We sell cleaning and garden supplies, and our customers keep asking for a hand-held pump-up pressure sprayer.
They use it for water, water-based cleaners and garden chemicals, often for an hour at a time, and we have none to offer.

1. It takes 1 litre of liquid and holds at least 1.5 litres to the brim. The filling opening is at least 60 mm across, so that a jug will do without a funnel.
2. Working pressure is 3 bar. It must let excess air out by itself before 4 bar, and the user must be able to empty it of air by hand before opening it.
3. The tank bears 6 bar without bursting.
4. With 1 litre in it, 60 pump strokes or fewer bring it to 3 bar, and no stroke needs more than 150 N.
5. One hand holds it and sprays. Opening the spray takes 10 N at most, the control bears 25 N, and the spray stops when it is let go.
6. The spray adjusts from mist to jet without tools and keeps its setting. Fine grit in the liquid must not block it.
7. No more than 50 mL is left unsprayed when it is held upright.
8. It stands on a bench by itself, also under pressure.
9. It seals when closed hand-tight.
10. It fits a carton of 320 x 250 x 135 mm inside and weighs at most 500 g empty.
11. We need 200,000 a year. It sits in the middle of the market: cost matters a good deal, but a leaking sprayer costs us more than a better part.

The maker is a general plastics-goods firm. It has injection, blow and rubber moulding, extrusion, machining, printing and assembly lines. Its suppliers offer toolmaking, wire forming, pressed metal, packaging and catalogue parts.

# The design

**What three bar asks for**

A litre of liquid in a 1.5 L tank leaves half a litre of air. More air sprays longer but takes more pumping, so I aim a little over the minimum, at about 1.73 L. Then at most 0.73 L of air must be raised by 3 bar, which takes 3 x 0.73 = 2.2 L of free air from the pump.

The carton settles the tank's proportions. Pump handle and head need about 117 mm above the tank's exposed part. A slim 95 mm tank, even at the full 320 mm height, holds under 1.4 L. I make it 120 mm across, with 170 mm showing below the head. The tank is round because flat sides bulge.

The grip could be the pump handle itself, but then the hand that carries the sprayer sits on the moving part. I hang a pistol grip behind the tank instead, with at least 23 mm for the fingers, and put the nozzle in front. The whole is 221 mm long, 120 mm wide and 287 mm high.

**A pump that a hand can push**

Bore trades force against strokes. At 3 bar a 28 mm bore needs 0.3 x 616 = 185 N, which is too much. An 18 mm bore with the same stroke and draft gives 28 mL, so about 79 strokes, which is too many. I choose 22 mm at the floor and a 100 mm stroke. The cylinder is used as moulded, with 0.5 degree of draft, so the bore is 23.8 mm where the cup's lip ends its upstroke. The mean gives 41 mL a stroke: 2200 / 41 = 54 strokes. Air reaches tank pressure about 25 mm before the end, where the bore has 396 mm²: 0.3 x 396 = 119 N.

A rubber cup follows the draft. Its lip is 24.2 mm when free, so it is squeezed 1.1 mm a side at the bottom and still 0.2 mm at the top. Going up, it folds and lets outside air past; going down, it seals. That saves an inlet valve. A rubber umbrella under the cylinder's floor is the outlet check. The handle lands on the cover, and the piston stops under the rod guide.

The loop and rod are one piece of PA6-GF30. If a hand pushes 150 N at 30 mm off centre, the 16 mm cross-ribbed rod sees 4500 / 150 = 30 MPa. That is about where plain PP yields, and comfortable for glass-filled nylon.

**Closing a 71 mm hole by hand**

The wide opening has a price: pressure lifts the head with 0.3 x 3959 = 1190 N. A flat gasket would need at least that much clamping beforehand. With a 5 mm pitch and friction of 0.2 this takes about 1190 x (0.8 + 8 + 7.4) = 19 N m, which is not hand-tight. So I seal radially: a 64 x 3.5 O-ring on a plug of the head lies inside the neck and is squeezed 17%, however hard the head is turned and however much its deck lifts. The thread only carries the load, at about 3 MPa on eight lugs. The mould forms the lugs' tops through windows in the deck, outside the ring, which saves an unscrewing core.

The tank is blown in HDPE, which suits a narrow-necked hollow body and isn't dissolved by these liquids. Cleaners can still crack it under lasting stress, here about 9 MPa at 3 bar, so it needs a stress-crack-resistant grade, tested with them under pressure. A blown bore is not accurate, so the neck is faced and reamed. The base decides the wall. A flat one would bow out and rock, so I push up a 16 mm dome inside a 60 mm standing ring. With 3.5 mm of wall I estimate about 15 MPa locally in the ring's knuckle at 3 bar, still to be tested. Bending grows with the square of thinness, so 2.5 mm would give about 29 MPa, about where HDPE yields. At 6 bar even 3.5 mm would have about 30 and yield. So the base is 4.5 mm thick, for 30 x (3.5 / 4.5)² = 18 MPa. The barrel needs less, and a programmed parison thins it to 1.9 mm, which at 6 bar has 0.6 x 58.1 / 1.9 = 18 MPa too. The shoulder, which also bends, has 3.5 mm. The dip tube's filter clears the dome by about 1 mm.

**A light thumb and a valve that shuts**

A stem slides in a level bore of the head, and its cone shuts on an O-ring in the back of the nozzle body. The seat is about as wide as the 5 mm shank, so pressure hardly loads the shut stem. Once open, pressure pushes it outward with 0.3 x 19.6 = 6 N, and the spring must beat that and the ring's friction. It has 2.7 N/mm and is compressed 6.3 mm, so it gives 17 N shut and 22 N open.

The lever pivots 21 mm below the stem and forks round the pump rod. At mid-pad, about 101 mm back, 22 N becomes 4.6 N. At the front of the exposed part, 70 mm back, it is 6.6 N, plus a little friction. The grip stops the lever after 5 degrees, which lifts the stem 1.8 mm.

The cap turns on the nozzle body. Screwed home, it forces liquid through two tangential grooves into a swirl chamber and out of a 0.8 mm orifice as mist. Backed out, it lets liquid bypass the grooves as a jet. A ring squeezed about 18% seals the cap and holds its setting by friction. The dip tube's filter has slots of 0.3 to 0.4 mm, half the orifice or less.

One valve does both relief jobs. Its spring presses a ring on a seat of 34 mm² with 11 N, so it opens at about 3.2 bar, and between 3 and 3.5 with 5% on the spring. A button on the same stem lifts it by hand.

**Making and assembling it**

At 200,000 a year every plastic piece earns its own tool. Head, cover, lever, cylinder, piston and nozzle parts are injection-moulded PP, with draft, cored bosses and fairly even walls. The two valve stems are acetal, for sliding. Cup and umbrella are compression-moulded NBR. The LDPE dip tube is extruded and cut, and the springs are coiled stainless wire. I buy seven O-rings in stock sizes and seven screws, all 2.9 x 13.

The head is built from the front: stem ring, disc, spring, stem, then the nozzle body, held in against the spring. The lever drops over the stem's neck. Relief stem and spring follow, then the cover, whose two prongs lock the nozzle body, and its four screws. Cap and button go on. The rod passes down; piston, screw and cup go on from below, then the cylinder with its two screws. Tank ring, dip tube and filter come last, before the tank. Each unit gets a leak and relief test.

**Check against the brief**

1. Volume and opening: met, 1.73 L and 71 mm.
2. Relief: met by calculation, 3.5 bar at most; by hand, the button.
3. 6 bar: met by calculation, with about 18 MPa in the base's knuckle and in the barrel, where HDPE yields at about 29; to be tested, on the base above all.
4. Pumping: met by calculation, about 54 strokes, and 119 N before friction. Friction is to be tested.
5. Spray control: effort met by calculation, about 7 N at the worst place before friction. The 25 N load and the return are to be tested.
6. Mist, jet and grit: to be tested.
7. Remainder: met, about 40 mL. Air enters once the level falls below the top of the filter's slots.
8. Standing: met on the level. Creep of the dome is to be tested.
9. Hand-tight seal: not shown yet. The ring's 0.6 mm squeeze needs no torque, but 0.3 mm of play and the neck's growth and creep under pressure take from it, and must be worked out. Each unit is tested.
10. Carton: met, 287 x 221 x 120 mm. Mass: about 495 g by calculation, too close to 500 g to call met until first parts are weighed. With an even 3.5 mm wall the tank alone would be 770 cm² x 0.35 cm x 0.95 = 256 g, and the sprayer about 550 g. The thin barrel takes off 470 x 0.16 x 0.95 = 71 g, against some 10 g more in the base, so the tank is about 195 g. The added air costs about 5 strokes. There is little to spare: no blown tank may weigh over 200 g.
11. Volume: the processes suit it, but cycle times and cavities are still to be settled. Cost: not costed.

Some weak spots remain. The narrow standing ring lets the empty sprayer tip at 8 to 9 degrees. Play and flex may leave only 1.5 mm of valve lift, though about 1 mm should pass the full flow. The piston screw's hole is tight for glass-filled nylon, so its driving torque must be set on first parts. The PP bridges between the deck's windows carry the 1190 N, and their stress and creep have yet to be calculated. Strong acids and chlorine bleach attack the acetal valve stem, and bleach pits the steel spring beside it. The buyer must therefore list the liquids, and all wetted parts, rubber included, must be soaked in them before release. A part that fails needs another material, or the label must bar the liquid.

Please hold the release until the neck's seal and the deck's bridges have been calculated and hold, the soaked parts have passed, a blown tank with this base and barrel has borne 6 bar, and the sprayer weighs 500 g at most.

design.py (build123d, millimetres) builds the pieces and their assembly, and ends with product, the parts list, where each made piece names the folder of its shop programs. Its other words: bodies: what moves as one, the first standing still; joins: how the copies of a body hold; joints: a tree, each at 0 in the pose drawn; holds_by: the pair that keeps a setting, or hand, or load; stops: copies that meet at the end of a range; followers: pushed along until they touch; springs: their two ends; order: each copy with the way it comes from, and how far; show: about six seconds of the product at work; comes_out: pulls right out; yearly: how many are made in a year; spec: the ratings, loads, sizes and flows of such a product; lead: screwed in along its way. Part 1 of 2:

FILE: design.py
"""Hand-held pump-up pressure sprayer, 1.5 L, 3 bar."""
from math import asin, cos, degrees, radians, tan

from build123d import *


DRAFT = 1
SLOPE = tan(radians(DRAFT))
LONG_SLOPE = tan(radians(0.8))  # draft of grip and lever
FINE_SLOPE = tan(radians(0.5))  # draft of polished faces that seal
PLAY, FILLET = 0.3, 1  # between mouldings that move; in inside corners
BEAD = 0.1  # height of the barbs and beads that strip from the mould
BAR = 3  # working pressure
CUT, COMMON = Mode.SUBTRACT, Mode.INTERSECT

# Tank
TANK_R, HEEL_R, HEEL_ANGLE, WAIST_Z = 60, 30, 24, 67
SHOULDER_R, SHOULDER_Z = 53.5, 166.5
STAND_R, KNUCKLE_R, DOME_R = 30, 6, 30  # the ring it stands on, round a dome pushed up 16
BASE_WALL, BARREL_WALL, SHOULDER_WALL = 4.5, 1.9, 3.5  # by a programmed parison: the base bends most, and a thin barrel saves weight
BARREL_TOP = (56, 145)  # on the skin, where the barrel's wall starts to grow toward the shoulder
NECK_R, NECK_Z, NECK_BORE, MOUTH_L = 38.5, 183, 71, 2  # faced and reamed, with a lead-in for the ring
NECK_PITCH, THREAD_Z = 5, 22  # two turns of buttress thread; their height over the skirt's rim at +X
NECK_THREAD, NECK_RAMPS = [(38, -1.2), (41.5, -0.6), (41.5, 0.5), (38, 2.2)], (20, 30)
SEAL_BORE, SEAL_CORD, SEAL_GAP = 64, 3.5, 2.9  # a soft O-ring inside the neck, squeezed 17% across

# Head; heights from the skirt's rim
RIM_Z, WALL = 170, 2.4
SKIRT_R, SEAM_R, SEAM_Z = 53, 48, 59
DECK_Z, DECK_T = 38.5, 3  # pressure deck
PLUG_R, PLUG_Z, SEAL_Z, SEAL_GROOVE, SEAL_BEAD = 30.4, 29, 35.5, 4.4, 0.2  # the plug that carries the tank's ring
COLLAR_R, COLLAR_WALL, COLLAR_Z = 42, 3, 11  # it reaches below the thread and guides the neck in
LUGS, LUG_RAMPS = 8, (6, 1)  # one turn of thread in lugs, each formed through a window in the deck
LUG = [(42.8, -4.6), (39, -2.75), (39, -1.1), (42.8, -0.45)]
BRIDGE_ARC, BARREL_ARC = 11, 30  # the deck between two windows, and under the valve
RIB_T, RIB_Z, SPINE_Z = 2.4, 58, 67  # a rib on each bridge; the rear one runs on into the grip
PUMP_X = 2.5
WELL_R, WELL_Z, WELL_TOP, GUIDE_Z, DRAIN_D = 21.5, 20.5, 53, 42, 3  # well and rod guide
SOCKET_D, SOCKET_Z, ROOF_SLOPE = 37, 4, tan(radians(31))  # cylinder socket under a conical roof
POST_X, POST_Y, POST_D, POST_SPIGOT = 29.5, 17.5, 6.6, 1
SCREW_D, SCREW_L = 2.9, 13  # one size for cover, cylinder and piston
PILOT_D, PILOT_END_D, PILOT_Z, PILOT_L = 2.35, 2, 42, 13
NOZZLE_X, NOZZLE_Z, BOSS_D = -52, 47, 20
BARREL_R, CHAMBER_L = 8.2, 26  # valve chamber
KEY_X, KEY_T, KEY_W, KEY_Z = -43.9, 2, 3.6, 42.5  # two prongs of the cover lock the nozzle body, which carries the valve's seat
DIP_X, DIP_PORT = -28, 2.4

# Grip
GRIP_HALF, GRIP_TOP, GRIP_ROUND = 14.3, 70, 12
GRIP_FRONT, GRIP_RAKE, GRIP_BACK, ARM_Z = 78, tan(radians(2.5)), 117, 39
GRIP_END = [(70, -50.5), (125, -65.5)]
GRIP_SHOULDER = [(90, 68.5), (118.5, 46)]
ROOT_X, TAB_X, TAB_ROUND, BLEND, CROOK_R = 39, 54, 2.5, 7, 9
SILL_Z, STOP_X, BACK_WALL_Z = 49, 77, 28
RIDGES, RIDGE_Z, RIDGE_PITCH, RIDGE_TILT = 3, 11, 22.5, 4
PAD_X, PAD_Z, PAD_W, PAD_H = 92.5, 46, 18, 12

# Cover; heights from the seam
COVER_H, COVER_FOOT_R, COVER_R, COVER_WALL, FLAT_Y = 17.5, 47.8, 45, 2, 24
SCOOP = [(FLAT_Y, COVER_H), (33, 9), (51, 4)]  # mirrored to the far side
POCKET_Y, POCKET_Z, POCKET_HALF, POCKET_ROUND = 25.5, 2.5, 12, 3
HOOD_X, HOOD_H = 55.5, 20.5
SCREW_WELL_D, SCREW_SEAT = 6.2, 2.5

# Pump handle; heights from the cover's top
LOOP_H, LOOP_TOP_Y = 40, 14
LOOP_FLANK = [(COVER_R, 0), (43.2, 15), (38.7, 32)]
WINDOW_HALF, WINDOW_Z, WINDOW_TOP = 35, 2.3, 32
GROOVE_L, GROOVE_H, GROOVE_Z = 64, 3.4, 35.4
LEG_WALL, LEG_X, LEG_H = 1.9, 26, 26  # hollow legs
ROD_D, ROD_T, KEEL_HALF, KEEL_H = 16, 3.5, 35, 15  # cross-ribbed rod

# Pump
BORE, STROKE = 22, 100  # at the floor; the bore keeps its draft, which the cup's lip follows
CYLINDER_WALL, CYLINDER_FLOOR, SPIGOT_D, SPIGOT_L, EAR_Y, EAR_D, EAR_T = 2, 2.5, 30, 12.5, 20, 8, 3
PISTON_H, PISTON_D, PISTON_ROOT, PISTON_CORE, HUB_R = 18, 21.3, 10, 7, 10
LAND, RETAINER_D, RETAINER_T = 2.5, 13, 1.5
CUP_D, CUP_H, CUP_WEB, CUP_LIP, CUP_FACE = 24.2, 8, 3, 1.1, 1.5  # as moulded; greased, it lets air by on the way up and seals on the way down
UMBRELLA_D, UMBRELLA_STEM, UMBRELLA_BACK, UMBRELLA_PRELOAD = 15, 3.2, -0.8, 0.4
AIR_HOLES, AIR_HOLE_D, AIR_HOLE_R = 4, 2, 4.5

# Lever; sizes from its pivot
PIVOT_X, PIVOT_Z, FOOT_R = -14.5, 26, 2.5
LEVER_L, LEVER_H, LEVER_HALF, LEVER_WALL = 125, 53, 10.8, 2.2
LEVER_SWING, LEVER_SLACK = 5, 1.2  # degrees down to the grip's stop, and up to the hood with the valve shut
LEVER_EDGE_Z, LEVER_ROUND = 33, 2.5
LEVER_TOP = [(-5, 48), (50, 47), (55, 42), (67, 42), (72, LEVER_H + 1)]
THUMB = [(103, 52.5), (118, 54), (129, 35)]
LEVER_UNDER = [(10, 28), (22, LEVER_EDGE_Z), (45, LEVER_EDGE_Z), (52, 30), (68, 30), (78, LEVER_EDGE_Z), (100, LEVER_EDGE_Z), (112, 27), (135, 27)]
FINGER_T, FINGER_Z = 3.2, (7, 35)  # the slotted wall that pulls the valve stem

# O-ring glands
CORD, GLAND_L, STATIC_GAP, TIP_GAP = 1.5, 2.3, 1.2, 1.25  # squeezed 20%, in the nozzle cap 18%
STEM_CORD, STEM_GLAND_L, STEM_GAP = 2, 3.3, 1.7  # the valve stem slides in a ring squeezed 15%
LEAD_L, LEAD_W = 1.2, 0.45  # a 20 degree lead-in at each mouth

# Both valves are poppets, whose flanges stop when the ring is squeezed 15 to 17%
NOSE_D, NOSE_L, FLANGE_D, SEAT_BORE, SEAT_DEPTH = 4, 4, 9.2, 5.6, 1.4

# Spray valve
STEM_D, STEM_NECK, STEM_NECK_L, STEM_FLANGE_T = 5, 3.2, 6, 1.4
SEAT_RING, SEAT_RECESS, CONE_D, CONE_ANGLE = 5, 1.6, 6.3, 30  # its cone shuts on a ring that lies in the nozzle body
SEAT_LEAD_L, SEAT_LEAD_ANGLE, SEAT_EDGE_R = 0.6, 20, 0.2  # the recess's rounded lead-in ends short of the band where the ring seals
DISC_T, VALVE_LIFT = 1.2, 2.1
VALVE_SPRING = dict(wire=0.9, outer=8.4, active_coils=5, free_length=16.2)

# Nozzle; lengths forward from the collar's back
COLLAR_L, COLLAR_PADS, COLLAR_PAD_Z = 17, 6, 3.5
CAP_Z, CAP_L, CAP_R, CAP_FLUTES, FLUTE_Z = 17.3, 34.7, 8.6, 12, 12
SHANK_D, SHANK_L, SHANK_FLAT, SHANK_END_D = 13.2, 13.5, 4.3, 10
NUT_R, NUT_FLOOR, CROSS_Z, CROSS_D = 8.1, 3, 41.1, 2.6
CAP_PITCH, CAP_LUG_Z, CAP_LUG_ARC = 2.5, 13.5, 120  # the cap's thread is moulded outside its sleeve, and runs in two lugs of the collar
SLEEVE_R, SLEEVE_BORE, SLEEVE_L = 6.7, 10.2, 12
CAP_THREAD = [(6.4, -0.75), (7.85, -0.2), (7.85, 0.2), (6.4, 0.75)]
CAP_LUG = [(8.6, 0), (6.9, 0.6), (6.9, 1.6), (8.6, 2.2)]
CAP_LUG_LEAN = 3.5  # degrees that a lug's crest rises from end to end
TIP_ROOT, TIP_LAND_R, TIP_BORE, TIP_D, TIP_Z = 7, 4.5, 4, 4.8, 49.5
TIP_SEAT_D, TIP_SEAT_Z, TIP_BEAD = 7.1, 30.5, 0.15  # the cap's ring is stretched over a bead onto a seamless seat, well behind the cross hole
SWIRL_D, SWIRL_W, ORIFICE = 2.4, 0.9, 0.8

# Relief valve: a long, soft spring, coiled to 11 N +-5% at its fitted length, on a seat of 34 mm2, opens at 3 to 3.5 bar
RELIEF_Y, RELIEF_TIP_D = -31.5, 3.8
RELIEF_Z, RELIEF_LIFT, RELIEF_PORT, RELIEF_PORT_Y = 44.6, 3, 3.4, -29.2
RELIEF_FLANGE_T, RELIEF_STEM_D, TOWER_D, VENT_D = 1.4, 4.5, 13.8, 10.4
RELIEF_SPRING = dict(wire=0.8, outer=9.2, active_coils=7.5, free_length=27.2)
BUTTON_BACK, BUTTON_FRONT, BUTTON_W, BUTTON_NOSE_W, BUTTON_H = 5.3, 8, 19, 11, 9.6
BUTTON_NOSE_H, BUTTON_GAP = 4.7, 2.2  # a fingertip goes under its nose to lift it
BUTTON_WALL, BUTTON_RIB, BUTTON_RIB_Y, SLIT_H = 1.2, 0.9, 1.3, 5.5
BEAD_H, BEAD_W, RELIEF_NECK_L = 1.4, 0.4, 1.6  # the button's bead snaps into the stem's neck with room to spare

# Dip tube and filter
TUBE_D, TUBE_WALL, TUBE_L, TUBE_GRIP = 6, 1, 191.5, 0.1
FILTER_SOCKET, FILTER_BASKET, FILTER_FLOOR, FILTER_SLOTS, FILTER_SLOT_W = 8, 6, 1.2, 8, 0.3

# Places that follow from the sizes
LIP_Z = RIM_Z + DECK_Z
SEAL_ROOT_R = NECK_BORE / 2 - SEAL_GAP
DECK_TOP = DECK_Z + DECK_T
HANDLE_Z = SEAM_Z + COVER_H
PISTON_Z = WELL_Z + (SPIGOT_D / 2 - HUB_R) * ROOF_SLOPE - STROKE - PISTON_H
CUP_Z = RETAINER_T + CUP_WEB
PISTON_FLOOR = CUP_Z + LAND
ROD_L = HANDLE_Z - PISTON_Z - PISTON_FLOOR
BORE_END = PISTON_Z + CUP_Z - CUP_H - 1.5 - SOCKET_Z
CYLINDER_END = BORE_END - CYLINDER_FLOOR
KEY_L = KEY_X + KEY_T / 2 - NOZZLE_X
SHANK_GLAND = KEY_L + LEAD_L + 0.2
SEAT_X, DISC_X = NOZZLE_X + SHANK_L, NOZZLE_X + CHAMBER_L
TAB_H = GRIP_TOP - SEAM_Z
FINGER_ARM = NOZZLE_Z - PIVOT_Z
KNOB_X = PIVOT_X - FOOT_R + FINGER_T + FINGER_ARM * LONG_SLOPE
VALVE_SPRING_L = DISC_X - DISC_T - SEAT_X - STEM_FLANGE_T
RELIEF_ROOF = SEAM_Z + POCKET_Z - COVER_WALL
RELIEF_SPRING_L = RELIEF_ROOF - RELIEF_Z - RELIEF_FLANGE_T
BUTTON_Z = SEAM_Z + POCKET_Z + BUTTON_GAP
STOP_Z = PIVOT_Z + LEVER_EDGE_Z / cos(radians(LEVER_SWING)) - (STOP_X - PIVOT_X) * tan(radians(LEVER_SWING))
POSTS = [(x, y) for x in (-POST_X, POST_X) for y in (-POST_Y, POST_Y)]
BARREL = Plane((NOZZLE_X, 0, NOZZLE_Z), z_dir=(1, 0, 0))
EARS = [(0, -EAR_Y), (0, EAR_Y)]
RIB_ANGLES = [k * 360 / LUGS for k in range(1 - LUGS // 2, LUGS // 2)]
BRIDGES = [(-180, BARREL_ARC), *((angle, BRIDGE_ARC) for angle in RIB_ANGLES), (180, BARREL_ARC)]
WINDOWS = [(a + a_arc / 2, b - b_arc / 2) for (a, a_arc), (b, b_arc) in zip(BRIDGES, BRIDGES[1:])]


class Turned(BasePartObject):
    """A half section of (radius, height) or (radius, height, fillet) corners, revolved about Z."""

    def __init__(self, *corners, arc=360, rotation=(0, 0, 0), mode=Mode.ADD):
        section = Face(Wire.make_polygon([(r, 0, z) for r, z, *_ in corners]))
        for r, z, radius in (corner for corner in corners if len(corner) == 3):
            section = section.fillet_2d(radius, section.vertices().sort_by_distance((r, 0, z))[:1])
        super().__init__(Solid.revolve(section, arc, Axis.Z), rotation, mode=mode)


class Peg(Turned):
    """A boss or a cored hole, d across at its end, that widens by the draft toward its root."""

    def __init__(self, d, end, root, rounded=None, mode=Mode.ADD):
        rim = (d / 2, end, rounded) if rounded else (d / 2, end)
        super().__init__((0, end), rim, (d / 2 + abs(root - end) * SLOPE, root), (0, root), mode=mode)


class Pilot(Turned):
    """The cored hole for a thread-forming screw."""

    def __init__(self, end, mouth, mode=CUT):
        super().__init__((0, end), (PILOT_END_D / 2, end), (PILOT_D / 2, mouth), (0, mouth), mode=mode)


class Slab(BasePartObject):
    """An outline on a plane, extruded evenly to both sides."""

    def __init__(self, plane, *corners, width=300, mode=Mode.ADD):
        outline = Face(Wire.make_polygon([plane.from_local_coords((u, v, -width / 2)) for u, v in corners]))
        super().__init__(Solid.extrude(outline, plane.z_dir * width), mode=mode)


def both_sides(*corners):
    """An outline from its right half."""
    return [*corners, *((-u, v) for u, v in reversed(corners) if u)]


def thread(section, pitch, z, start, end, ramps, point=0.2):
    """A helix between two angles, z high at +X. Over the ramps its ends thin to a point, which parts from what it meets."""
    root, middle = section[0][0], (section[1][1] + section[2][1]) / 2

    def profile(angle):
        full = min(1, (angle - start) / ramps[0], (end - angle) / ramps[1])
        corners = [(root + (r - root) * (0.75 + 0.25 * full), 0, middle + (h - middle) * (point + (1 - point) * full)) for r, h in section]
        return Pos(0, 0, z + pitch * angle / 360) * Rot(0, 0, angle) * Wire.make_polygon(corners)

    first, last = start + ramps[0], end - ramps[1]
    count = int((last - first) // 180) + 1
    joints = [start, *(first + (last - first) * k / count for k in range(count + 1)), end]
    steps = [max(4, int(b - a) // 10) for a, b in zip(joints, joints[1:])]
    return [Solid.make_loft([profile(a + (b - a) * k / n) for k in range(n + 1)]) for a, b, n in zip(joints, joints[1:], steps)]


def tank_body(top, base=0, barrel=0, shoulder=0):
    """The tank's skin up to a height, or the room inside a wall of these thicknesses."""
    steep = degrees(asin(STAND_R / (DOME_R + KNUCKLE_R)))
    side, sink = TANK_R - barrel, 0.39 * shoulder  # sunk so far, the sloping shoulder has its full thickness
    flank = [(SHOULDER_R - shoulder, SHOULDER_Z - sink), (NECK_R - shoulder, NECK_Z - sink), (NECK_R - shoulder, top), (0, top)]
    if barrel:
        flank.insert(0, (BARREL_TOP[0] - barrel, BARREL_TOP[1]))
    with BuildPart() as body:
        with BuildSketch(Plane.XZ):
            with BuildLine():
                knuckle = CenterArc((STAND_R, KNUCKLE_R), KNUCKLE_R - base, 270 - steep, steep + HEEL_ANGLE)
                JernArc(knuckle @ 0, -(knuckle % 0), DOME_R + base, steep)
                heel = (side, (knuckle @ 1).Y + (side - (knuckle @ 1).X) * tan(radians(HEEL_ANGLE)))
                FilletPolyline(knuckle @ 1, heel, (side, WAIST_Z), radius=HEEL_R - barrel)
                TangentArc((side, WAIST_Z), flank[0], tangent=(0, 1))
                Polyline(*flank)
                mirror(about=Plane.YZ)
            make_face()
            fillet(vertices().filter_by_position(Axis.Y, SHOULDER_Z - 2, NECK_Z + 1), 7)
            split(bisect_by=Plane.YZ)
        revolve(axis=Axis.Z)
    return body.part


def neck_thread():
    return thread(NECK_THREAD, NECK_PITCH, RIM_Z + THREAD_Z, -190, 530, NECK_RAMPS)


def make_tank():
    r = NECK_BORE / 2
    with BuildPart() as tank:
        add(tank_body(LIP_Z))
        add(neck_thread())
        add(tank_body(LIP_Z + 1, BASE_WALL, BARREL_WALL, SHOULDER_WALL), mode=CUT)
        Turned((0, RIM_Z), (r, RIM_Z), (r, LIP_Z - MOUTH_L), (r + 2 * LEAD_W, LIP_Z), (0, LIP_Z), mode=CUT)
    return tank.part


def grip_half(z):
    return GRIP_HALF - (GRIP_TOP - z) * LONG_SLOPE


def grip_front(z):
    return GRIP_FRONT + (ARM_Z - z) * GRIP_RAKE


def grip_body(inset=0):
    """Arm and grip, overlong at their three ends, or the room inside a wall."""
    root, top, end = ROOT_X, 85, -75
    with BuildPart() as body:
        with BuildSketch(Plane.XZ):
            back = [(GRIP_BACK - inset - (BACK_WALL_Z - z) * LONG_SLOPE * inset / WALL, z) for z in (end, top)]
            crook = (grip_front(ARM_Z + inset) + inset, ARM_Z + inset)
            Polygon((root, top), (root, ARM_Z + inset), crook, (grip_front(end) + inset, end), *back, align=None)
            fillet(vertices().sort_by_distance((*crook, 0))[0], CROOK_R + inset)
        extrude(amount=2 * GRIP_HALF, both=True)
        Slab(Plane.YZ, *both_sides(*((grip_half(z) - inset, z) for z in (end - 1, top + 1))), mode=COMMON)
        rims = [e for e in edges() if abs(e.center().Y) > 1 and end + 1 < e.center().Z < top - 1 and e.center().X > root + 1]
        fillet(rims, GRIP_ROUND - inset)
    return body.part


def above_head():
    """All that lies over the head's rim and the grip's shoulder."""
    with BuildPart() as above:
        with BuildSketch(Plane.XZ):
            with BuildLine():
                edge = Polyline((-150, 120), (-150, SEAM_Z), (TAB_X - 0.4, SEAM_Z), (TAB_X, GRIP_TOP), GRIP_SHOULDER[0])
                shoulder = TangentArc(GRIP_SHOULDER[0], GRIP_SHOULDER[1], tangent=edge % 1)
                Polyline(shoulder @ 1, (180, GRIP_SHOULDER[1][1]), (180, 120), (-150, 120))
            make_face()
            fillet(vertices().sort_by_distance((TAB_X, SEAM_Z, 0))[0], TAB_ROUND + PLAY)
        extrude(amount=150, both=True)
    return above.part


def under_grip():
    """All that lies past the grip's slanted end."""
    return Slab(Plane.XZ, *GRIP_END, *((x, -120) for x, _ in GRIP_END[::-1]), mode=Mode.PRIVATE)


def windows():
    """The openings in the deck over the thread lugs, with round corners."""
    shapes = []
    for start, end in WINDOWS:
        z = THREAD_Z + NECK_PITCH * (start + 3) / 360 + (LUG[1][1] + LUG[2][1]) / 2
        section = (NECK_R + 0.45, z), (COLLAR_R + 0.25, z), (COLLAR_R + 0.5, DECK_TOP + 1), (NECK_R + 0.2, DECK_TOP + 1)
        window = Turned(*section, arc=end - start, rotation=(0, 0, start), mode=Mode.PRIVATE).solid()
        shapes.append(window.fillet(FILLET, [e for e in window.edges() if e.bounding_box().size.Z > DECK_T]))
    return shapes


def gland(r, mouth, end):
    """The half section of an O-ring's bore, with its lead-in."""
    return [(r + LEAD_W, mouth), (r, mouth + LEAD_L), (r, end)]


def valve_bore():
    """It steps down from the nozzle body's shank to its ring, the valve chamber and the stem's ring."""
    r, shank, stem, step = SHANK_END_D / 2, SHANK_D / 2, (STEM_D + PLAY) / 2, SHANK_GLAND + GLAND_L
    return BARREL * Turned((0, 0), (shank + LEAD_W, 0), (shank + 0.15, 0.6), *gland(r + STATIC_GAP, KEY_L, step), (r + 0.15, step), (r, CHAMBER_L),
                           *gland(STEM_D / 2 + STEM_GAP, CHAMBER_L, CHAMBER_L + STEM_GLAND_L), (stem, CHAMBER_L + STEM_GLAND_L),
                           (stem, CHAMBER_L + 7), (0, CHAMBER_L + 7), mode=Mode.PRIVATE)

def make_head():
    lean = (SKIRT_R - SEAM_R) / SEAM_Z
    deck_windows, chamber, room = windows(), valve_bore(), grip_body(WALL)
    with BuildPart() as hollow:  # the grip's inside, with the sill at its root and the lever's stop
        add(room)
        Peg(2 * SEAM_R, SILL_Z, 0, mode=CUT)
        Slab(Plane.XZ, (STOP_X - WALL - 0.5, 0), (STOP_X + 0.9, 0), (STOP_X, STOP_Z), (STOP_X - WALL + 0.4, STOP_Z), mode=CUT)
    with BuildPart() as head:
        # skirt, grip and nozzle boss
        Turned((0, 0), (SKIRT_R, 0), (SKIRT_R - 90 * lean, 90), (0, 90))
        add(grip_body())
        add(above_head(), mode=CUT)
        fillet([e for e in edges() if ROOT_X < e.center().X < SEAM_R + 3 and ARM_Z - 1 < e.center().Z < SEAM_Z - 0.5], BLEND)
        with Locations(BARREL):
            Peg(BOSS_D, 0, 10)
        fillet(edges(Select.NEW), 1.5)
        add(under_grip(), mode=CUT)
        # finger ridges and side pads
        for z in (RIDGE_Z - k * RIDGE_PITCH for k in range(RIDGES)):
            r = grip_half(z)
            with Locations((grip_front(z) + r - 0.4, 0, z)):
                Turned((0, -2), (r - 1, -2), (r + 0.9, -0.4), (r + 0.9, 0.2), (r + 0.2, 3), (r - 1.4, 12), (0, 12), rotation=(0, RIDGE_TILT, 0))
        for side in (-1, 1):
            with BuildSketch(Plane.XZ.offset(side * (GRIP_HALF + 0.8))):
                with Locations((PAD_X, PAD_Z)):
                    Rectangle(PAD_W, PAD_H)
            with BuildSketch(Plane.XZ.offset(side * (GRIP_HALF - 4))):
                with Locations((PAD_X, PAD_Z)):
                    Rectangle(PAD_W + 4, PAD_H + 4)
            loft(ruled=True)
        add(hollow.part, mode=CUT)
        # the deck parts the tank's side from the room under the cover
        inside = SKIRT_R - WALL
        Turned((0, -1), (inside + 1.4, -1), (inside + 1.3, 0), (inside - 4 * lean, 4), (inside - DECK_Z * lean, DECK_Z, FILLET), (0, DECK_Z), mode=CUT)
        Peg(2 * (SEAM_R - WALL), DECK_TOP, SEAM_Z + 1, rounded=FILLET, mode=CUT)
        # the collar's lugs draw the tank's lip up to the deck; the plug's ring seals inside the neck, whatever they give
        r, bead = COLLAR_R + COLLAR_WALL, SEAL_Z - SEAL_GROOVE
        Turned((COLLAR_R + 0.3, COLLAR_Z + 2), (COLLAR_R + 1.3, COLLAR_Z), (r, COLLAR_Z), (r + 0.3, DECK_Z, 0.8), (r + 1.2, DECK_Z),
               (r + 1.2, DECK_Z + 1), (NECK_R, DECK_Z + 1), (NECK_R, DECK_Z), (NECK_R + 2, DECK_Z, 1.8), (COLLAR_R, DECK_Z - 6, 5))
        r, shoulder = SEAL_ROOT_R, NECK_BORE / 2 - PLAY
        Turned((PLUG_R, DECK_Z), (PLUG_R + 0.1, PLUG_Z), (r - 0.4, PLUG_Z), (r + SEAL_BEAD, bead - 0.6), (r + SEAL_BEAD, bead - 0.1), (r, bead),
               (r, SEAL_Z, 0.8), (shoulder - 0.3, SEAL_Z), (shoulder, SEAL_Z + 0.8), (shoulder, DECK_Z))
        add(deck_windows, mode=CUT)
        add([part for start, end in WINDOWS for part in thread(LUG, NECK_PITCH, THREAD_Z, start + 0.5, end - 0.5, LUG_RAMPS)])
        # ribs between the windows, screw posts, valve barrel and relief tower
        rib = both_sides((RIB_T / 2, DECK_TOP), (RIB_T / 2 - 0.25, RIB_Z))
        for angle in RIB_ANGLES:
            with Locations(Rot(0, 0, angle) * Pos((SEAM_R + WELL_R) / 2 - WALL / 4, 0, 0)):
                Slab(Plane.YZ, *rib, width=SEAM_R - WELL_R - WALL / 2)
        with BuildPart():  # the spine ties the grip to the deck
            Slab(Plane.XZ, (WELL_R, ARM_Z + 1), (STOP_X - 1, ARM_Z + 1), (STOP_X - 1, STOP_Z), (TAB_X + 4, SPINE_Z), (ROOT_X + 2, SPINE_Z), (WELL_R, WELL_TOP))
            Slab(Plane.YZ, *both_sides((RIB_T / 2 + 0.3, ARM_Z), (RIB_T / 2, SPINE_Z)), mode=COMMON)
        with Locations(*POSTS):
            Peg(POST_D, SEAM_Z + POST_SPIGOT, DECK_TOP)
            Pilot(PILOT_Z, SEAM_Z + POST_SPIGOT)
        with BuildSketch(Plane.YZ.offset(2 - SEAM_R)):
            with Locations((0, NOZZLE_Z)):
                Circle(BARREL_R)
            Polygon(*both_sides((BARREL_R + 0.2, DECK_TOP - 1), (BARREL_R, NOZZLE_Z)), align=None)
        extrude(amount=SEAM_R - WELL_R)
        with BuildSketch(Plane.XY.offset(DECK_TOP)):
            with Locations((KEY_X + 0.3, 0)):
                Rectangle(KEY_T + 3.8, BOSS_D + 1)
        extrude(amount=RIB_Z - DECK_TOP, taper=DRAFT)
        with Locations((0, RELIEF_Y)):
            Peg(TOWER_D, RIB_Z, DECK_TOP)
        # the well carries the rod guide, the lever's trough, and the sockets of cylinder and dip tube
        floor = WELL_Z + DECK_T
        Turned((0, WELL_Z), (WELL_R + WALL, WELL_Z), (WELL_R + WALL + 0.4, DECK_Z + 1), (WELL_R + WALL + 0.1, WELL_TOP), (0, WELL_TOP))
        Slab(Plane.YZ.offset(-(PLUG_R + WELL_R + 2) / 2), *both_sides((TUBE_D / 2 + 1.5, PLUG_Z), (TUBE_D / 2 + 1.7, DECK_Z)), width=PLUG_R - WELL_R)
        Peg(2 * WELL_R, floor, SEAM_Z, rounded=FILLET, mode=CUT)
        with Locations(*EARS):
            Peg(POST_D, SOCKET_Z, WELL_Z)
        with Locations((PUMP_X, 0)):
            r, guide, step = SPIGOT_D / 2, ROD_D / 2 + WALL, SOCKET_Z + LEAD_L + GLAND_L
            Turned((0, floor), (r, floor), (guide + 0.3, floor + (r - guide) * ROOF_SLOPE, FILLET), (guide, GUIDE_Z), (0, GUIDE_Z))
            Peg(ROD_D + PLAY, floor, GUIDE_Z, mode=CUT)
            Peg(SOCKET_D, SOCKET_Z, WELL_Z)
            Turned((0, SOCKET_Z), *gland(r + STATIC_GAP, SOCKET_Z, step), (r + 0.15, step), (r, WELL_Z), (0, WELL_Z + r * ROOF_SLOPE), mode=CUT)
            with Locations((r - DRAIN_D / 2 - 0.2, 0)):  # the well drains through the pump into the tank
                Peg(DRAIN_D, WELL_Z, floor + DRAIN_D, mode=CUT)
        with Locations(*EARS):
            Pilot(WELL_Z + 0.5, SOCKET_Z)
        with BuildSketch(Plane.XY.offset(floor)):
            with Locations(*((PIVOT_X - 0.4, side * (lever_half(0) - 0.6)) for side in (-1, 1))):
                Rectangle(2 * FOOT_R + 4.6, LEVER_WALL + 2)
        extrude(amount=FOOT_R + 1.8, taper=DRAFT)
        with BuildSketch(Plane.XZ):
            with Locations((PIVOT_X, PIVOT_Z)):
                r = FOOT_R + PLAY / 2
                Circle(r)
                Polygon((-r, 0), (r, 0), (r + 1.6, 4), (-r - 0.1, 4), align=None)
        extrude(amount=lever_half(0) + PLAY, both=True, mode=CUT)
        # valve chamber with the slot for the cover's prongs, dip tube socket and relief bore
        add(chamber, mode=CUT)
        with BuildSketch(Plane.XY.offset(DECK_TOP)):
            with Locations((KEY_X, 0)):
                Rectangle(KEY_T, 2 * (SHANK_FLAT + KEY_W + PLAY))
        extrude(amount=SEAM_Z - DECK_TOP, taper=-0.7, mode=CUT)
        with Locations((DIP_X, 0)):
            r = (TUBE_D - TUBE_GRIP) / 2
            Turned((0, PLUG_Z), (r + 0.3, PLUG_Z), (r - BEAD, PLUG_Z + 3.8), (r, PLUG_Z + 4), (r, DECK_Z), (0, DECK_Z), mode=CUT)
            Peg(DIP_PORT, NOZZLE_Z - 3, DECK_Z, mode=CUT)
        with Locations((0, RELIEF_PORT_Y)):
            Peg(RELIEF_PORT, DECK_Z + DECK_T / 2, PLUG_Z, mode=CUT)
        with Locations((0, RELIEF_Y)):
            bore, vent = SEAT_BORE / 2, VENT_D / 2
            Turned((0, DECK_Z + DECK_T / 2), (bore - 0.1, DECK_Z + DECK_T / 2), (bore, RELIEF_Z - SEAT_DEPTH), (bore + SEAT_DEPTH, RELIEF_Z),
                   (vent, RELIEF_Z), (vent + 0.2, RIB_Z), (0, RIB_Z), mode=CUT)
    return head.part


def cover_body(inset=0):
    """The cover's cone with its two scoops and the button's pocket, or the room inside a wall."""
    top = COVER_H - inset
    with BuildPart() as body:
        for z in (0, top):
            with BuildSketch(Plane.XY.offset(z)):
                with Locations((PUMP_X * z / COVER_H, 0)):
                    Circle(COVER_FOOT_R + (COVER_R - COVER_FOOT_R) * z / COVER_H - inset)
        loft(ruled=True)
        with BuildSketch(Plane.YZ):
            with BuildLine():
                ThreePointArc(*SCOOP)
                Polyline(SCOOP[2], (60, SCOOP[2][1]), (60, 30), (FLAT_Y - 2, 30), SCOOP[0])
            make_face()
            if inset:
                offset(amount=inset, kind=Kind.INTERSECTION)
            mirror(about=Plane.YZ)
        extrude(amount=60, both=True, mode=CUT)
        for z, y in ((POCKET_Z - inset, POCKET_Y + 0.3), (COVER_H + 1, POCKET_Y - 0.3)):
            with BuildSketch(Plane.XY.offset(z)):
                half = POCKET_HALF + 0.8 * (z - POCKET_Z) + 1.3 * inset
                Polygon(*both_sides((half + 3, -60), (half, inset - y)), align=None)
                fillet(vertices().group_by(Axis.Y)[-1], POCKET_ROUND + inset)
        loft(ruled=True, mode=CUT)
    return body.part


def lever_gate():
    """The opening for the lever between the cover's tabs and under its hood."""
    with BuildPart() as gate:
        Slab(Plane.XZ, (ROOT_X, -1), (70, -1), (70, HOOD_H + 1), (HOOD_X + 0.5, HOOD_H + 1), (HOOD_X - 4.5, TAB_H), (ROOT_X, TAB_H))
        Slab(Plane.YZ, *both_sides((LEVER_HALF + 1.3, -1), (LEVER_HALF + 0.9, HOOD_H + 1)), mode=COMMON)
        with BuildPart():
            roof, hood, step = COVER_H - COVER_WALL, HOOD_H - COVER_WALL, PUMP_X + COVER_R + COVER_WALL
            Slab(Plane.XZ, (ROOT_X, 0), (70, 0), (70, hood), (step, hood), (step - 0.5, roof), (ROOT_X, roof))
            Slab(Plane.YZ, *both_sides((LEVER_HALF - 1.3, -1), (LEVER_HALF - 1.7, HOOD_H)), mode=COMMON)
    return gate.part


def make_cover():
    outer, room, gate = cover_body(), cover_body(COVER_WALL), lever_gate()
    with BuildPart() as cover:
        add(outer)
        # two tabs close the grip's sides, and a hood covers the lever's front
        with BuildSketch():
            with Locations((TAB_X - 0.5, 0)):
                Rectangle(TAB_X - ROOT_X, 2 * GRIP_HALF, align=(Align.MAX, Align.CENTER))
        extrude(amount=TAB_H, taper=DRAFT)
        fillet([e for e in edges(Select.NEW) if 1 < e.center().Z < TAB_H - 1], BLEND)
        fillet(edges().group_by(Axis.Z)[0].sort_by(Axis.X)[-1], TAB_ROUND)
        with BuildPart():
            with BuildSketch(Plane.YZ.offset(ROOT_X)):
                Polygon(*both_sides((LEVER_HALF + 0.5, TAB_H), (LEVER_HALF + 0.3, HOOD_H)), align=None)
                fillet(vertices().group_by(Axis.Y)[-1], LEVER_ROUND)
            extrude(amount=HOOD_X - ROOT_X)
            with Locations((PUMP_X, 0)):
                Peg(2 * COVER_R + 0.8, COVER_H, HOOD_H + 1, mode=CUT)
        add([room, gate], mode=CUT)
        # two prongs stand in the flats of the nozzle body, which presses them against the front of the head's slot
        for y in (side * (SHANK_FLAT + KEY_W / 2 + 0.1) for side in (-1, 1)):
            with BuildSketch(Plane.XY.offset(KEY_Z - SEAM_Z)):
                with Locations((KEY_X - 0.05, y)):
                    Rectangle(KEY_T - 0.1, KEY_W - 0.1)
            extrude(amount=SEAM_Z - KEY_Z, taper=-0.7)
            chamfer(edges().group_by(Axis.Z)[0].filter_by_position(Axis.Y, y - 0.1, y + 0.1).sort_by(Axis.X)[-1], 0.8)
            back = KEY_X + KEY_T / 2 + 0.1
            Slab(Plane.XZ.offset(-y), (1.5 - COVER_FOOT_R, 0), (back, 0), (back + 0.2, 13), (KEY_X + 0.5, 12), width=KEY_W + 0.3)
        # lipped slot for the pump rod and its keel
        with BuildSketch(Plane.XY.offset(COVER_H - COVER_WALL)):
            with Locations((PUMP_X, 0)):
                Rectangle(2 * KEEL_HALF + 4, ROD_T + 3.6)
        extrude(amount=-5, taper=DRAFT)
        with BuildSketch(Plane.XY.offset(COVER_H - 8)):
            with Locations((PUMP_X, 0)):
                Rectangle(2 * (KEEL_HALF + PLAY), ROD_T + PLAY)
                Rectangle(ROD_T + PLAY, ROD_D + PLAY)
                Circle(POST_D / 2 + 2 * PLAY)
        extrude(amount=9, taper=-DRAFT, mode=CUT)
        # screw wells, which sit on the head's posts
        with Locations(*POSTS):
            Peg(SCREW_WELL_D + 3.2, 0, COVER_H - 1)
            Peg(SCREW_WELL_D, POST_SPIGOT + SCREW_SEAT, COVER_H, rounded=PLAY, mode=CUT)
            Peg(POST_D + PLAY, POST_SPIGOT, 0, mode=CUT)
            Peg(SCREW_D + PLAY, 0, POST_SPIGOT + SCREW_SEAT, mode=CUT)
        with Locations((0, RELIEF_Y)):
            Peg(RELIEF_STEM_D + PLAY, 0, POCKET_Z, mode=CUT)
    return cover.part


def window_outline(grow=0):
    with BuildSketch() as window:
        Polygon(*both_sides((WINDOW_HALF - 1 + grow, WINDOW_Z - grow), (WINDOW_HALF + 0.2 + grow, WINDOW_TOP + grow)), align=None)
        fillet(vertices().group_by(Axis.Y)[0], 13 + grow)
        fillet(vertices().group_by(Axis.Y)[-1], 4 + grow)
    return window.sketch


def loop_body(inset=0):
    with BuildPart() as body:
        with BuildSketch(Plane.XZ):
            with BuildLine():
                flank = ThreePointArc(*((r - inset, z) for r, z in LOOP_FLANK))
                crown = TangentArc(flank @ 1, (29, LOOP_H + 0.5), tangent=flank % 1)
                Polyline(crown @ 1, (0, LOOP_H + 0.5), (0, -1), (COVER_R - inset, -1), flank @ 0)
            make_face()
        revolve(axis=Axis.Z)
    return body.part


def leg_pockets():
    """The hollows in the loop's legs, open below, on both sides of a middle rib."""
    inner, lining = loop_body(LEG_WALL), window_outline(LEG_WALL - 0.2)
    with BuildPart() as pockets:
        Slab(Plane.YZ, (ROD_T / 2, -1), (FLAT_Y - LEG_WALL, -1), (10, LEG_H), (ROD_T / 2 + 0.4, LEG_H))
        add(inner, mode=COMMON)
        extrude(Plane.XZ * lining, 30, both=True, mode=CUT)
        Slab(Plane.XZ, *both_sides((LEG_X, -2), (LEG_X + 0.5, LOOP_H)), mode=CUT)
        mirror(about=Plane.XZ)
    return pockets.part


def make_pump_handle():
    window, flank, pockets = window_outline(), loop_body(), leg_pockets()
    with BuildPart() as handle:
        add(flank)
        with BuildSketch(Plane.YZ):
            Polygon(*both_sides((ROD_T / 2 + 0.5, 0), (FLAT_Y, 0.45), (LOOP_TOP_Y, LOOP_H - 0.8), (0, LOOP_H)), align=None)
            fillet(vertices().group_by(Axis.Y)[-1], 30)
            fillet(vertices().filter_by_position(Axis.Y, LOOP_H - 0.9, LOOP_H - 0.7), 2)
        extrude(amount=50, both=True, mode=COMMON)
        fillet([e for e in edges() if e.geom_type != GeomType.LINE and 1 < e.center().Z and e.bounding_box().min.Z < 30 and abs(e.center().Y) > LOOP_TOP_Y], 0.8)
        for side in (-1, 1):
            extrude(Plane.XZ.offset(side * FLAT_Y) * window, FLAT_Y, dir=(0, side, 0), taper=DRAFT, mode=CUT)
            with BuildSketch(Plane.XZ.offset(side * (LOOP_TOP_Y + 2))):
                with Locations((0, GROOVE_Z)):
                    SlotOverall(GROOVE_L, GROOVE_H)
            extrude(amount=-side * (LOOP_TOP_Y + 2 - ROD_T / 2), taper=DRAFT, mode=CUT)
        add(pockets, mode=CUT)
        # the keel leads the legs' push into the rod
        Slab(Plane.XZ, *both_sides((ROD_D / 2 - 0.5, -KEEL_H), (KEEL_HALF, -1), (KEEL_HALF, 0)), width=ROD_T)
        with BuildSketch(Plane.XY.offset(1)):
            Rectangle(ROD_D, ROD_T)
            Polygon(*both_sides((ROD_T / 2 - 0.2, -ROD_D / 2), (ROD_T / 2, 0), (ROD_T / 2 - 0.2, ROD_D / 2)), align=None)
            Circle(ROD_D / 2, mode=COMMON)
        extrude(amount=-ROD_L - 1)
        Peg(POST_D, -ROD_L, PILOT_L + 2 - ROD_L)
        Pilot(PILOT_L - ROD_L, -ROD_L)
    return handle.part


def make_piston():
    """The cup is stretched into the groove under its land."""
    core, root, land, socket, crown = PISTON_CORE / 2, PISTON_ROOT / 2, PISTON_D / 2, (ROD_D + 0.2) / 2, PISTON_H + 1.2 * ROOF_SLOPE
    with BuildPart() as piston:
        Turned((core, 0), (RETAINER_D / 2 - 0.8, 0), (RETAINER_D / 2, 0.8), (RETAINER_D / 2, RETAINER_T - 0.05), (root, RETAINER_T), (root, CUP_Z), (land, CUP_Z + 0.15),
               (land, PISTON_FLOOR), (HUB_R, PISTON_FLOOR + 0.4), (HUB_R, PISTON_H), (HUB_R - 1.2, crown), (socket + 0.2, crown), (socket, PISTON_FLOOR),
               ((SCREW_D + PLAY) / 2, PISTON_FLOOR), ((SCREW_D + PLAY) / 2, CUP_Z), (core - 0.1, CUP_Z, 0.6))
    return piston.part


def make_piston_cup():
    """Its back, at z = 0, lies against the piston's land; its closed face covers the screw."""
    root, heel, lip, pocket, face = PISTON_ROOT / 2 - BEAD, PISTON_D / 2, CUP_D / 2, RETAINER_D / 2, -CUP_Z - CUP_FACE
    with BuildPart() as cup:
        Turned((root, 0), (heel, 0), (heel, -CUP_WEB), (lip, -CUP_H), (lip - CUP_LIP, -CUP_H), (heel - 1.8, -CUP_WEB, 0.3),
               (pocket + CUP_FACE + 0.1, -CUP_WEB, 0.3), (pocket + CUP_FACE - 0.1, face, 1), (0, face), (0, -CUP_Z), (pocket, -CUP_Z), (pocket, -CUP_WEB), (root, -CUP_WEB))
    return cup.part


def cylinder_bore(z):
    return BORE / 2 + (z - BORE_END) * FINE_SLOPE

def make_cylinder():
    """Its flange, at z = 0, is screwed against the head's socket, where the tank's pressure also pushes it."""
    r, spigot, land, throat = BORE / 2, SPIGOT_D / 2, SPIGOT_D / 2 + STATIC_GAP - 0.1, SPIGOT_L - 3
    with BuildPart() as cylinder:
        with BuildSketch():
            Circle(SOCKET_D / 2)
            with Locations((-PUMP_X, 0)):
                SlotCenterToCenter(2 * EAR_Y, EAR_D, rotation=90)
        extrude(amount=-EAR_T, taper=DRAFT)
        Turned((0, CYLINDER_END), (r + CYLINDER_WALL - 1, CYLINDER_END), (r + CYLINDER_WALL, CYLINDER_END + 1), (cylinder_bore(0) + CYLINDER_WALL + 0.1, -EAR_T, FILLET),
               (land, -EAR_T), (land, LEAD_L), (spigot, LEAD_L), (spigot - 0.1, SPIGOT_L - LEAD_L), (spigot - 0.1 - LEAD_W, SPIGOT_L), (0, SPIGOT_L))
        Turned((0, BORE_END), (r, BORE_END, 0.6), (cylinder_bore(throat), throat), (CUP_D / 2 + 0.9, SPIGOT_L), (0, SPIGOT_L), mode=CUT)
        with Locations(*((x - PUMP_X, y) for x, y in EARS)):
            Peg(SCREW_D + PLAY, 0, -EAR_T, mode=CUT)
        Peg(UMBRELLA_STEM, BORE_END, CYLINDER_END, mode=CUT)
        with PolarLocations(AIR_HOLE_R, AIR_HOLES):
            Peg(AIR_HOLE_D, BORE_END, CYLINDER_END, mode=CUT)
    return cylinder.part


def make_umbrella_valve():
    """Its rim is sprung against the cylinder's floor, at z = 0."""
    r, stem = UMBRELLA_D / 2, UMBRELLA_STEM / 2
    with BuildPart() as valve:
        Turned((0, -2.2), (2.5, -2.2), (r, UMBRELLA_BACK), (r, UMBRELLA_PRELOAD), (r - 0.8, UMBRELLA_PRELOAD), (r - 1.6, -0.2), (stem, -0.8), (stem, CYLINDER_FLOOR),
               (stem + 0.6, CYLINDER_FLOOR), (stem + 0.6, CYLINDER_FLOOR + 0.6), (0.9, CYLINDER_FLOOR + 3), (0, CYLINDER_FLOOR + 3))
    return valve.part


def lever_half(z):
    return LEVER_HALF + (LEVER_H - z) * LONG_SLOPE


def lever_body(inset=0):
    """The lever's skin, overlong below, or the room inside a wall."""
    low = -5
    with BuildPart() as body:
        with BuildSketch(Plane.XY.offset(low)):
            half, front = lever_half(low) - inset, inset * FINGER_T / LEVER_WALL - FOOT_R + low * LONG_SLOPE
            Polygon((front, -half), (LEVER_L + 0.5 - inset, -half), (LEVER_L + 0.5 - inset, half), (front, half), align=None)
            fillet(vertices().group_by(Axis.X)[-1], half - 1)
        extrude(amount=LEVER_H + 10, taper=0.8)
        with BuildSketch(Plane.XZ):
            with BuildLine():
                crest = FilletPolyline((-10, LEVER_H + 2.5), *THUMB, radius=[40, 15])
                Polyline(crest @ 1, (THUMB[-1][0], -20), (-10, -20), crest @ 0)
            make_face()
            if inset:
                offset(amount=-inset, kind=Kind.INTERSECTION)
        extrude(amount=20, both=True, mode=COMMON)
        if not inset:
            fillet(edges(Select.NEW).filter_by_position(Axis.X, 0, LEVER_L), LEVER_ROUND)
    return body.part


def under_lever():
    """All that lies below the lever's side walls, which end in round feet."""
    with BuildPart() as under:
        with BuildSketch(Plane.XZ):
            Polygon((-40, 0), (-40, -40), (170, -40), (170, LEVER_UNDER[-1][1]), *LEVER_UNDER[::-1], (FOOT_R, 0), align=None)
            Circle(FOOT_R, mode=CUT)
        extrude(amount=50, both=True)
    return under.part


def above_lever():
    """All that lies over the two arms that pass the pump rod."""
    return Slab(Plane.XZ, *LEVER_TOP, (LEVER_TOP[-1][0] + 1, 60), (-5, 60), mode=Mode.PRIVATE)


def make_lever():
    with BuildPart() as lever:
        add(lever_body())
        add(lever_body(LEVER_WALL), mode=CUT)
        add(under_lever(), mode=CUT)
        add(above_lever(), mode=CUT)
        # the front wall is open above the finger, and slotted for the stem's neck
        inside, slot = LEVER_HALF - LEVER_WALL, (STEM_NECK + PLAY) / 2
        Slab(Plane.YZ, *both_sides((inside - 0.5, FINGER_Z[1]), (inside - 0.2, 60)), width=10, mode=CUT)
        Slab(Plane.YZ, *both_sides((inside + 0.4, -5), (inside + 0.2, FINGER_Z[0]), (slot + 1.5, FINGER_Z[0]), (slot, FINGER_ARM - 4), (slot - 0.05, FINGER_ARM + 2.5)), width=10, mode=CUT)
    return lever.part


def make_valve_stem():
    """Its flange's front face, at z = 0, meets the nozzle body. The shank has draft, and is of its nominal size in the ring."""
    neck, knob, ring = STEM_NECK / 2, SEAT_X - KNOB_X, SEAT_X - DISC_X - STEM_GLAND_L / 2
    shank = [(STEM_D / 2 + (z - ring) * FINE_SLOPE, z) for z in (-STEM_FLANGE_T, knob + STEM_NECK_L + 0.8)]
    r, nose, cone = shank[1][0] - 0.02, NOSE_D / 2, (CONE_D - NOSE_D) / 2 / tan(radians(CONE_ANGLE))
    with BuildPart() as stem:
        Turned((0, -3), (0.8, -3), (0.9, NOSE_L), (nose - 0.2, NOSE_L), (nose, cone), (CONE_D / 2, 0), (FLANGE_D / 2, 0), (FLANGE_D / 2, -STEM_FLANGE_T), *shank,
               (neck, knob + STEM_NECK_L), (neck, knob), (r, knob), (r, knob - 1.5), (neck, knob - 3), (0, knob - 3))
    return stem.part


def make_retaining_disc():
    with BuildPart() as disc:
        with BuildSketch():
            Circle((SHANK_END_D - PLAY) / 2)
            Circle(STEM_D / 2 + PLAY, mode=CUT)
        extrude(amount=DISC_T)
    return disc.part


def cap_lug_windows():
    """The openings in the collar's floor behind its two lugs; each ends along its lug's crest."""
    shapes = []
    for angle in (-90, 90):
        z = CAP_LUG_Z + CAP_PITCH * angle / 360 + (CAP_LUG[1][1] + CAP_LUG[2][1]) / 2
        section = (SLEEVE_R, 0), (NUT_R + 0.35, 0), (NUT_R + 0.15, z + 0.5), (SLEEVE_R + 0.15, z + 0.5)
        window = Turned(*section, arc=CAP_LUG_ARC + 4, rotation=(0, 0, angle - CAP_LUG_ARC / 2 - 2), mode=Mode.PRIVATE).solid()
        shapes.append(window.split(Plane(Pos(0, 0, z) * Rot(0, 0, angle) * Rot(CAP_LUG_LEAN, 0, 0)), Keep.BOTTOM))
    return shapes


def make_nozzle_body():
    r, shank, end, root, recess = BOSS_D / 2, SHANK_D / 2, SHANK_END_D / 2, TIP_SEAT_D / 2, SEAT_RING / 2 + CORD - 0.05
    land, neck, tip, bore, bead, lug_windows = TIP_LAND_R, root - 0.25, TIP_D / 2, SEAT_BORE / 2, TIP_SEAT_Z + CORD, cap_lug_windows()
    lead_in = (recess, SEAT_LEAD_L - SHANK_L, SEAT_EDGE_R), (recess + SEAT_LEAD_L * tan(radians(SEAT_LEAD_ANGLE)), -SHANK_L, SEAT_EDGE_R)
    with BuildPart() as body:
        Turned((0, CROSS_Z + 1.5), (TIP_BORE / 2, CROSS_Z + 1.5), (bore, SEAT_RECESS - SHANK_L), (recess, SEAT_RECESS - SHANK_L), *lead_in, (end - 0.2, -SHANK_L),
               (end - 0.03, 0.5 - SHANK_L), (end, -SHANK_GLAND), (end + STATIC_GAP - 0.13, -SHANK_GLAND), (end + STATIC_GAP - 0.1, -KEY_L), (shank - 0.1, KEY_T - KEY_L), (shank, 0.2),
               (r - 0.1, 0.2), (r, COLLAR_PAD_Z), (r - 0.2, COLLAR_L - 2), (r - 0.7, COLLAR_L), (NUT_R + 0.15, COLLAR_L), (NUT_R, NUT_FLOOR), (land + 0.35, NUT_FLOOR, 0.5),
               (land, TIP_SEAT_Z), (root + CORD * SLOPE, TIP_SEAT_Z), (root, bead), (root + TIP_BEAD, bead + 0.2), (root + TIP_BEAD, bead + 0.5), (root, bead + 1.2),
               (neck, CROSS_Z + 2.4), (tip + 0.1, CROSS_Z + 3.2), (tip, TIP_Z), (0, TIP_Z))
        for side in (-1, 1):  # flats for the cover's prongs
            Slab(Plane.XZ, *((side * x, z - KEY_L) for x, z in [(SHANK_FLAT, 0), (r, 0), (r, KEY_T + 0.3), (SHANK_FLAT, KEY_T + 0.15)]), mode=CUT)
        add(lug_windows, mode=CUT)
        add([part for a in (-90, 90) for part in thread(CAP_LUG, CAP_PITCH, CAP_LUG_Z, a - CAP_LUG_ARC / 2, a + CAP_LUG_ARC / 2, (15, 15))])
        with BuildPart():  # grip pads
            Turned((r - 1, COLLAR_PAD_Z), (r + 0.7, COLLAR_PAD_Z), (r + 0.45, COLLAR_L - 4), (r - 0.5, COLLAR_L - 1.5), (r - 1, COLLAR_L - 1.5))
            with PolarLocations(0, COLLAR_PADS // 2, start_angle=180 / COLLAR_PADS, angular_range=180):
                Slab(Plane.YZ, *both_sides((1.1, 0), (1.5, COLLAR_L)), mode=CUT)
        with Locations((0, 0, CROSS_Z)):
            Cylinder(CROSS_D / 2, SHANK_D, rotation=(0, 90, 0), mode=CUT)
        # two tangential grooves spin the liquid in the swirl chamber
        with BuildSketch(Plane.XY.offset(TIP_Z)):
            Circle(SWIRL_D / 2)
            with PolarLocations(SWIRL_D / 2 - SWIRL_W / 2 - 0.05, 2):
                Rectangle(SWIRL_W, 2 * tip, align=(Align.CENTER, Align.MIN))
        extrude(amount=-1, mode=CUT)
    return body.part


def make_nozzle_cap():
    """Its shoulder, at z = 0, stands just clear of the collar. Screwed home, the step in its bore shuts the ring in."""
    bore, seal, step, floor = SLEEVE_BORE / 2, TIP_SEAT_D / 2 + TIP_GAP, TIP_SEAT_Z + GLAND_L - CAP_Z, TIP_Z - CAP_Z
    with BuildPart() as cap:
        Turned((bore + LEAD_W, -SLEEVE_L), (SLEEVE_R, -SLEEVE_L), (SLEEVE_R, 0), (CAP_R, 0), (CAP_R - 0.45, 24.5), (7.6, 26.5), (6.5, 27.5), (6, 30.5), (4.6, 32),
               (4.1, CAP_L - 0.7), (3.3, CAP_L), (1.8, CAP_L), (ORIFICE / 2, floor + 1), (ORIFICE / 2, floor), (2.95, floor), (3.05, 28), (4, 27), (4.15, step + 0.2),
               (seal - 0.03, step), (bore - 0.05, LEAD_L - SLEEVE_L))
        add(thread(CAP_THREAD, CAP_PITCH, CAP_LUG_Z - CAP_Z, -1030, 300, (60, 30), point=0.6))
        with PolarLocations(CAP_R + 0.4, CAP_FLUTES):
            Turned((0, FLUTE_Z - 1), (1.1, FLUTE_Z), (1.3, 28), (0, 28), rotation=(0, -DRAFT, 0), mode=CUT)
    return cap.part


def make_relief_stem():
    """Its flange, at z = 0, rests in the head's tower; its collar stops under the cover."""
    r, tip, nose = RELIEF_STEM_D / 2, RELIEF_TIP_D / 2, NOSE_D / 2
    collar, button, top = RELIEF_ROOF - RELIEF_LIFT - RELIEF_Z, BUTTON_Z - RELIEF_Z, BUTTON_Z + BUTTON_H - 1 - RELIEF_Z
    with BuildPart() as stem:
        Turned((0, -NOSE_L), (nose - 0.8, -NOSE_L), (nose + BEAD, -CORD - 0.5), (nose + BEAD, -CORD - 0.1), (nose, -CORD), (nose, 0), (FLANGE_D / 2, 0),
               (FLANGE_D / 2, RELIEF_FLANGE_T), (r, RELIEF_FLANGE_T), (r, collar - 1.8), (r + 0.7, collar - 1), (r + 0.7, collar), (r, collar), (r, button),
               (tip - BEAD_W, button), (tip - BEAD_W, button + RELIEF_NECK_L), (tip, button + RELIEF_NECK_L), (tip, top - 1.2), (tip - 0.5, top), (0, top))
    return stem.part


def button_body(inset=0):
    with BuildPart() as body:
        with BuildSketch():
            Polygon(*both_sides((BUTTON_NOSE_W / 2, -BUTTON_FRONT), (BUTTON_W / 2, BUTTON_BACK)), align=None)
            if inset:
                offset(amount=-inset)
        extrude(amount=BUTTON_H + 1, taper=DRAFT)
        with BuildSketch(Plane.YZ):
            with BuildLine():
                crown = ThreePointArc((-BUTTON_FRONT - 0.5, BUTTON_NOSE_H - 1.3 * inset), (0, BUTTON_H - 1.1 - inset), (BUTTON_BACK + 0.5, BUTTON_H - inset))
                Polyline(crown @ 1, (BUTTON_BACK + 0.5, -1), (-BUTTON_FRONT - 0.5, -1), crown @ 0)
            make_face()
        extrude(amount=BUTTON_W, both=True, mode=COMMON)
    return body.part


def make_relief_button():
    bore, rib = RELIEF_TIP_D + 0.1, both_sides((BUTTON_RIB / 2, 0), (BUTTON_RIB / 2 + 0.1, BUTTON_H))
    with BuildPart() as hollow:  # ribs tie the back half of the boss to three walls
        add(button_body(BUTTON_WALL))
        Peg(RELIEF_TIP_D + 2.2, 0, BUTTON_H, mode=CUT)
        Slab(Plane.XZ.offset(-BUTTON_BACK), *rib, width=2 * BUTTON_BACK, mode=CUT)
        with Locations((0, BUTTON_RIB_Y)):
            Slab(Plane.YZ, *rib, mode=CUT)
    with BuildPart() as button:
        add(button_body())
        fillet(edges().filter_by(lambda e: e.center().Z > 0.5), 0.6)
        add(hollow.part, mode=CUT)
        # the boss is slit, and its front half springs; a finger under the nose presses the crescent bead of its back half into the stem's neck
        with BuildSketch():
            Circle(bore / 2)
            with Locations((0, -BEAD_W)):
                Circle(bore / 2, mode=COMMON)
        extrude(amount=BEAD_H, mode=CUT)
        Peg(bore, BEAD_H, BUTTON_H, mode=CUT)
        Slab(Plane.YZ, *both_sides((0.7, 0), (0.55, SLIT_H)), width=RELIEF_TIP_D + 3, mode=CUT)
    return button.part


def make_dip_tube():
    with BuildPart() as tube:
        with BuildSketch():
            Circle(TUBE_D / 2)
            Circle(TUBE_D / 2 - TUBE_WALL, mode=CUT)
        extrude(amount=TUBE_L)
    return tube.part
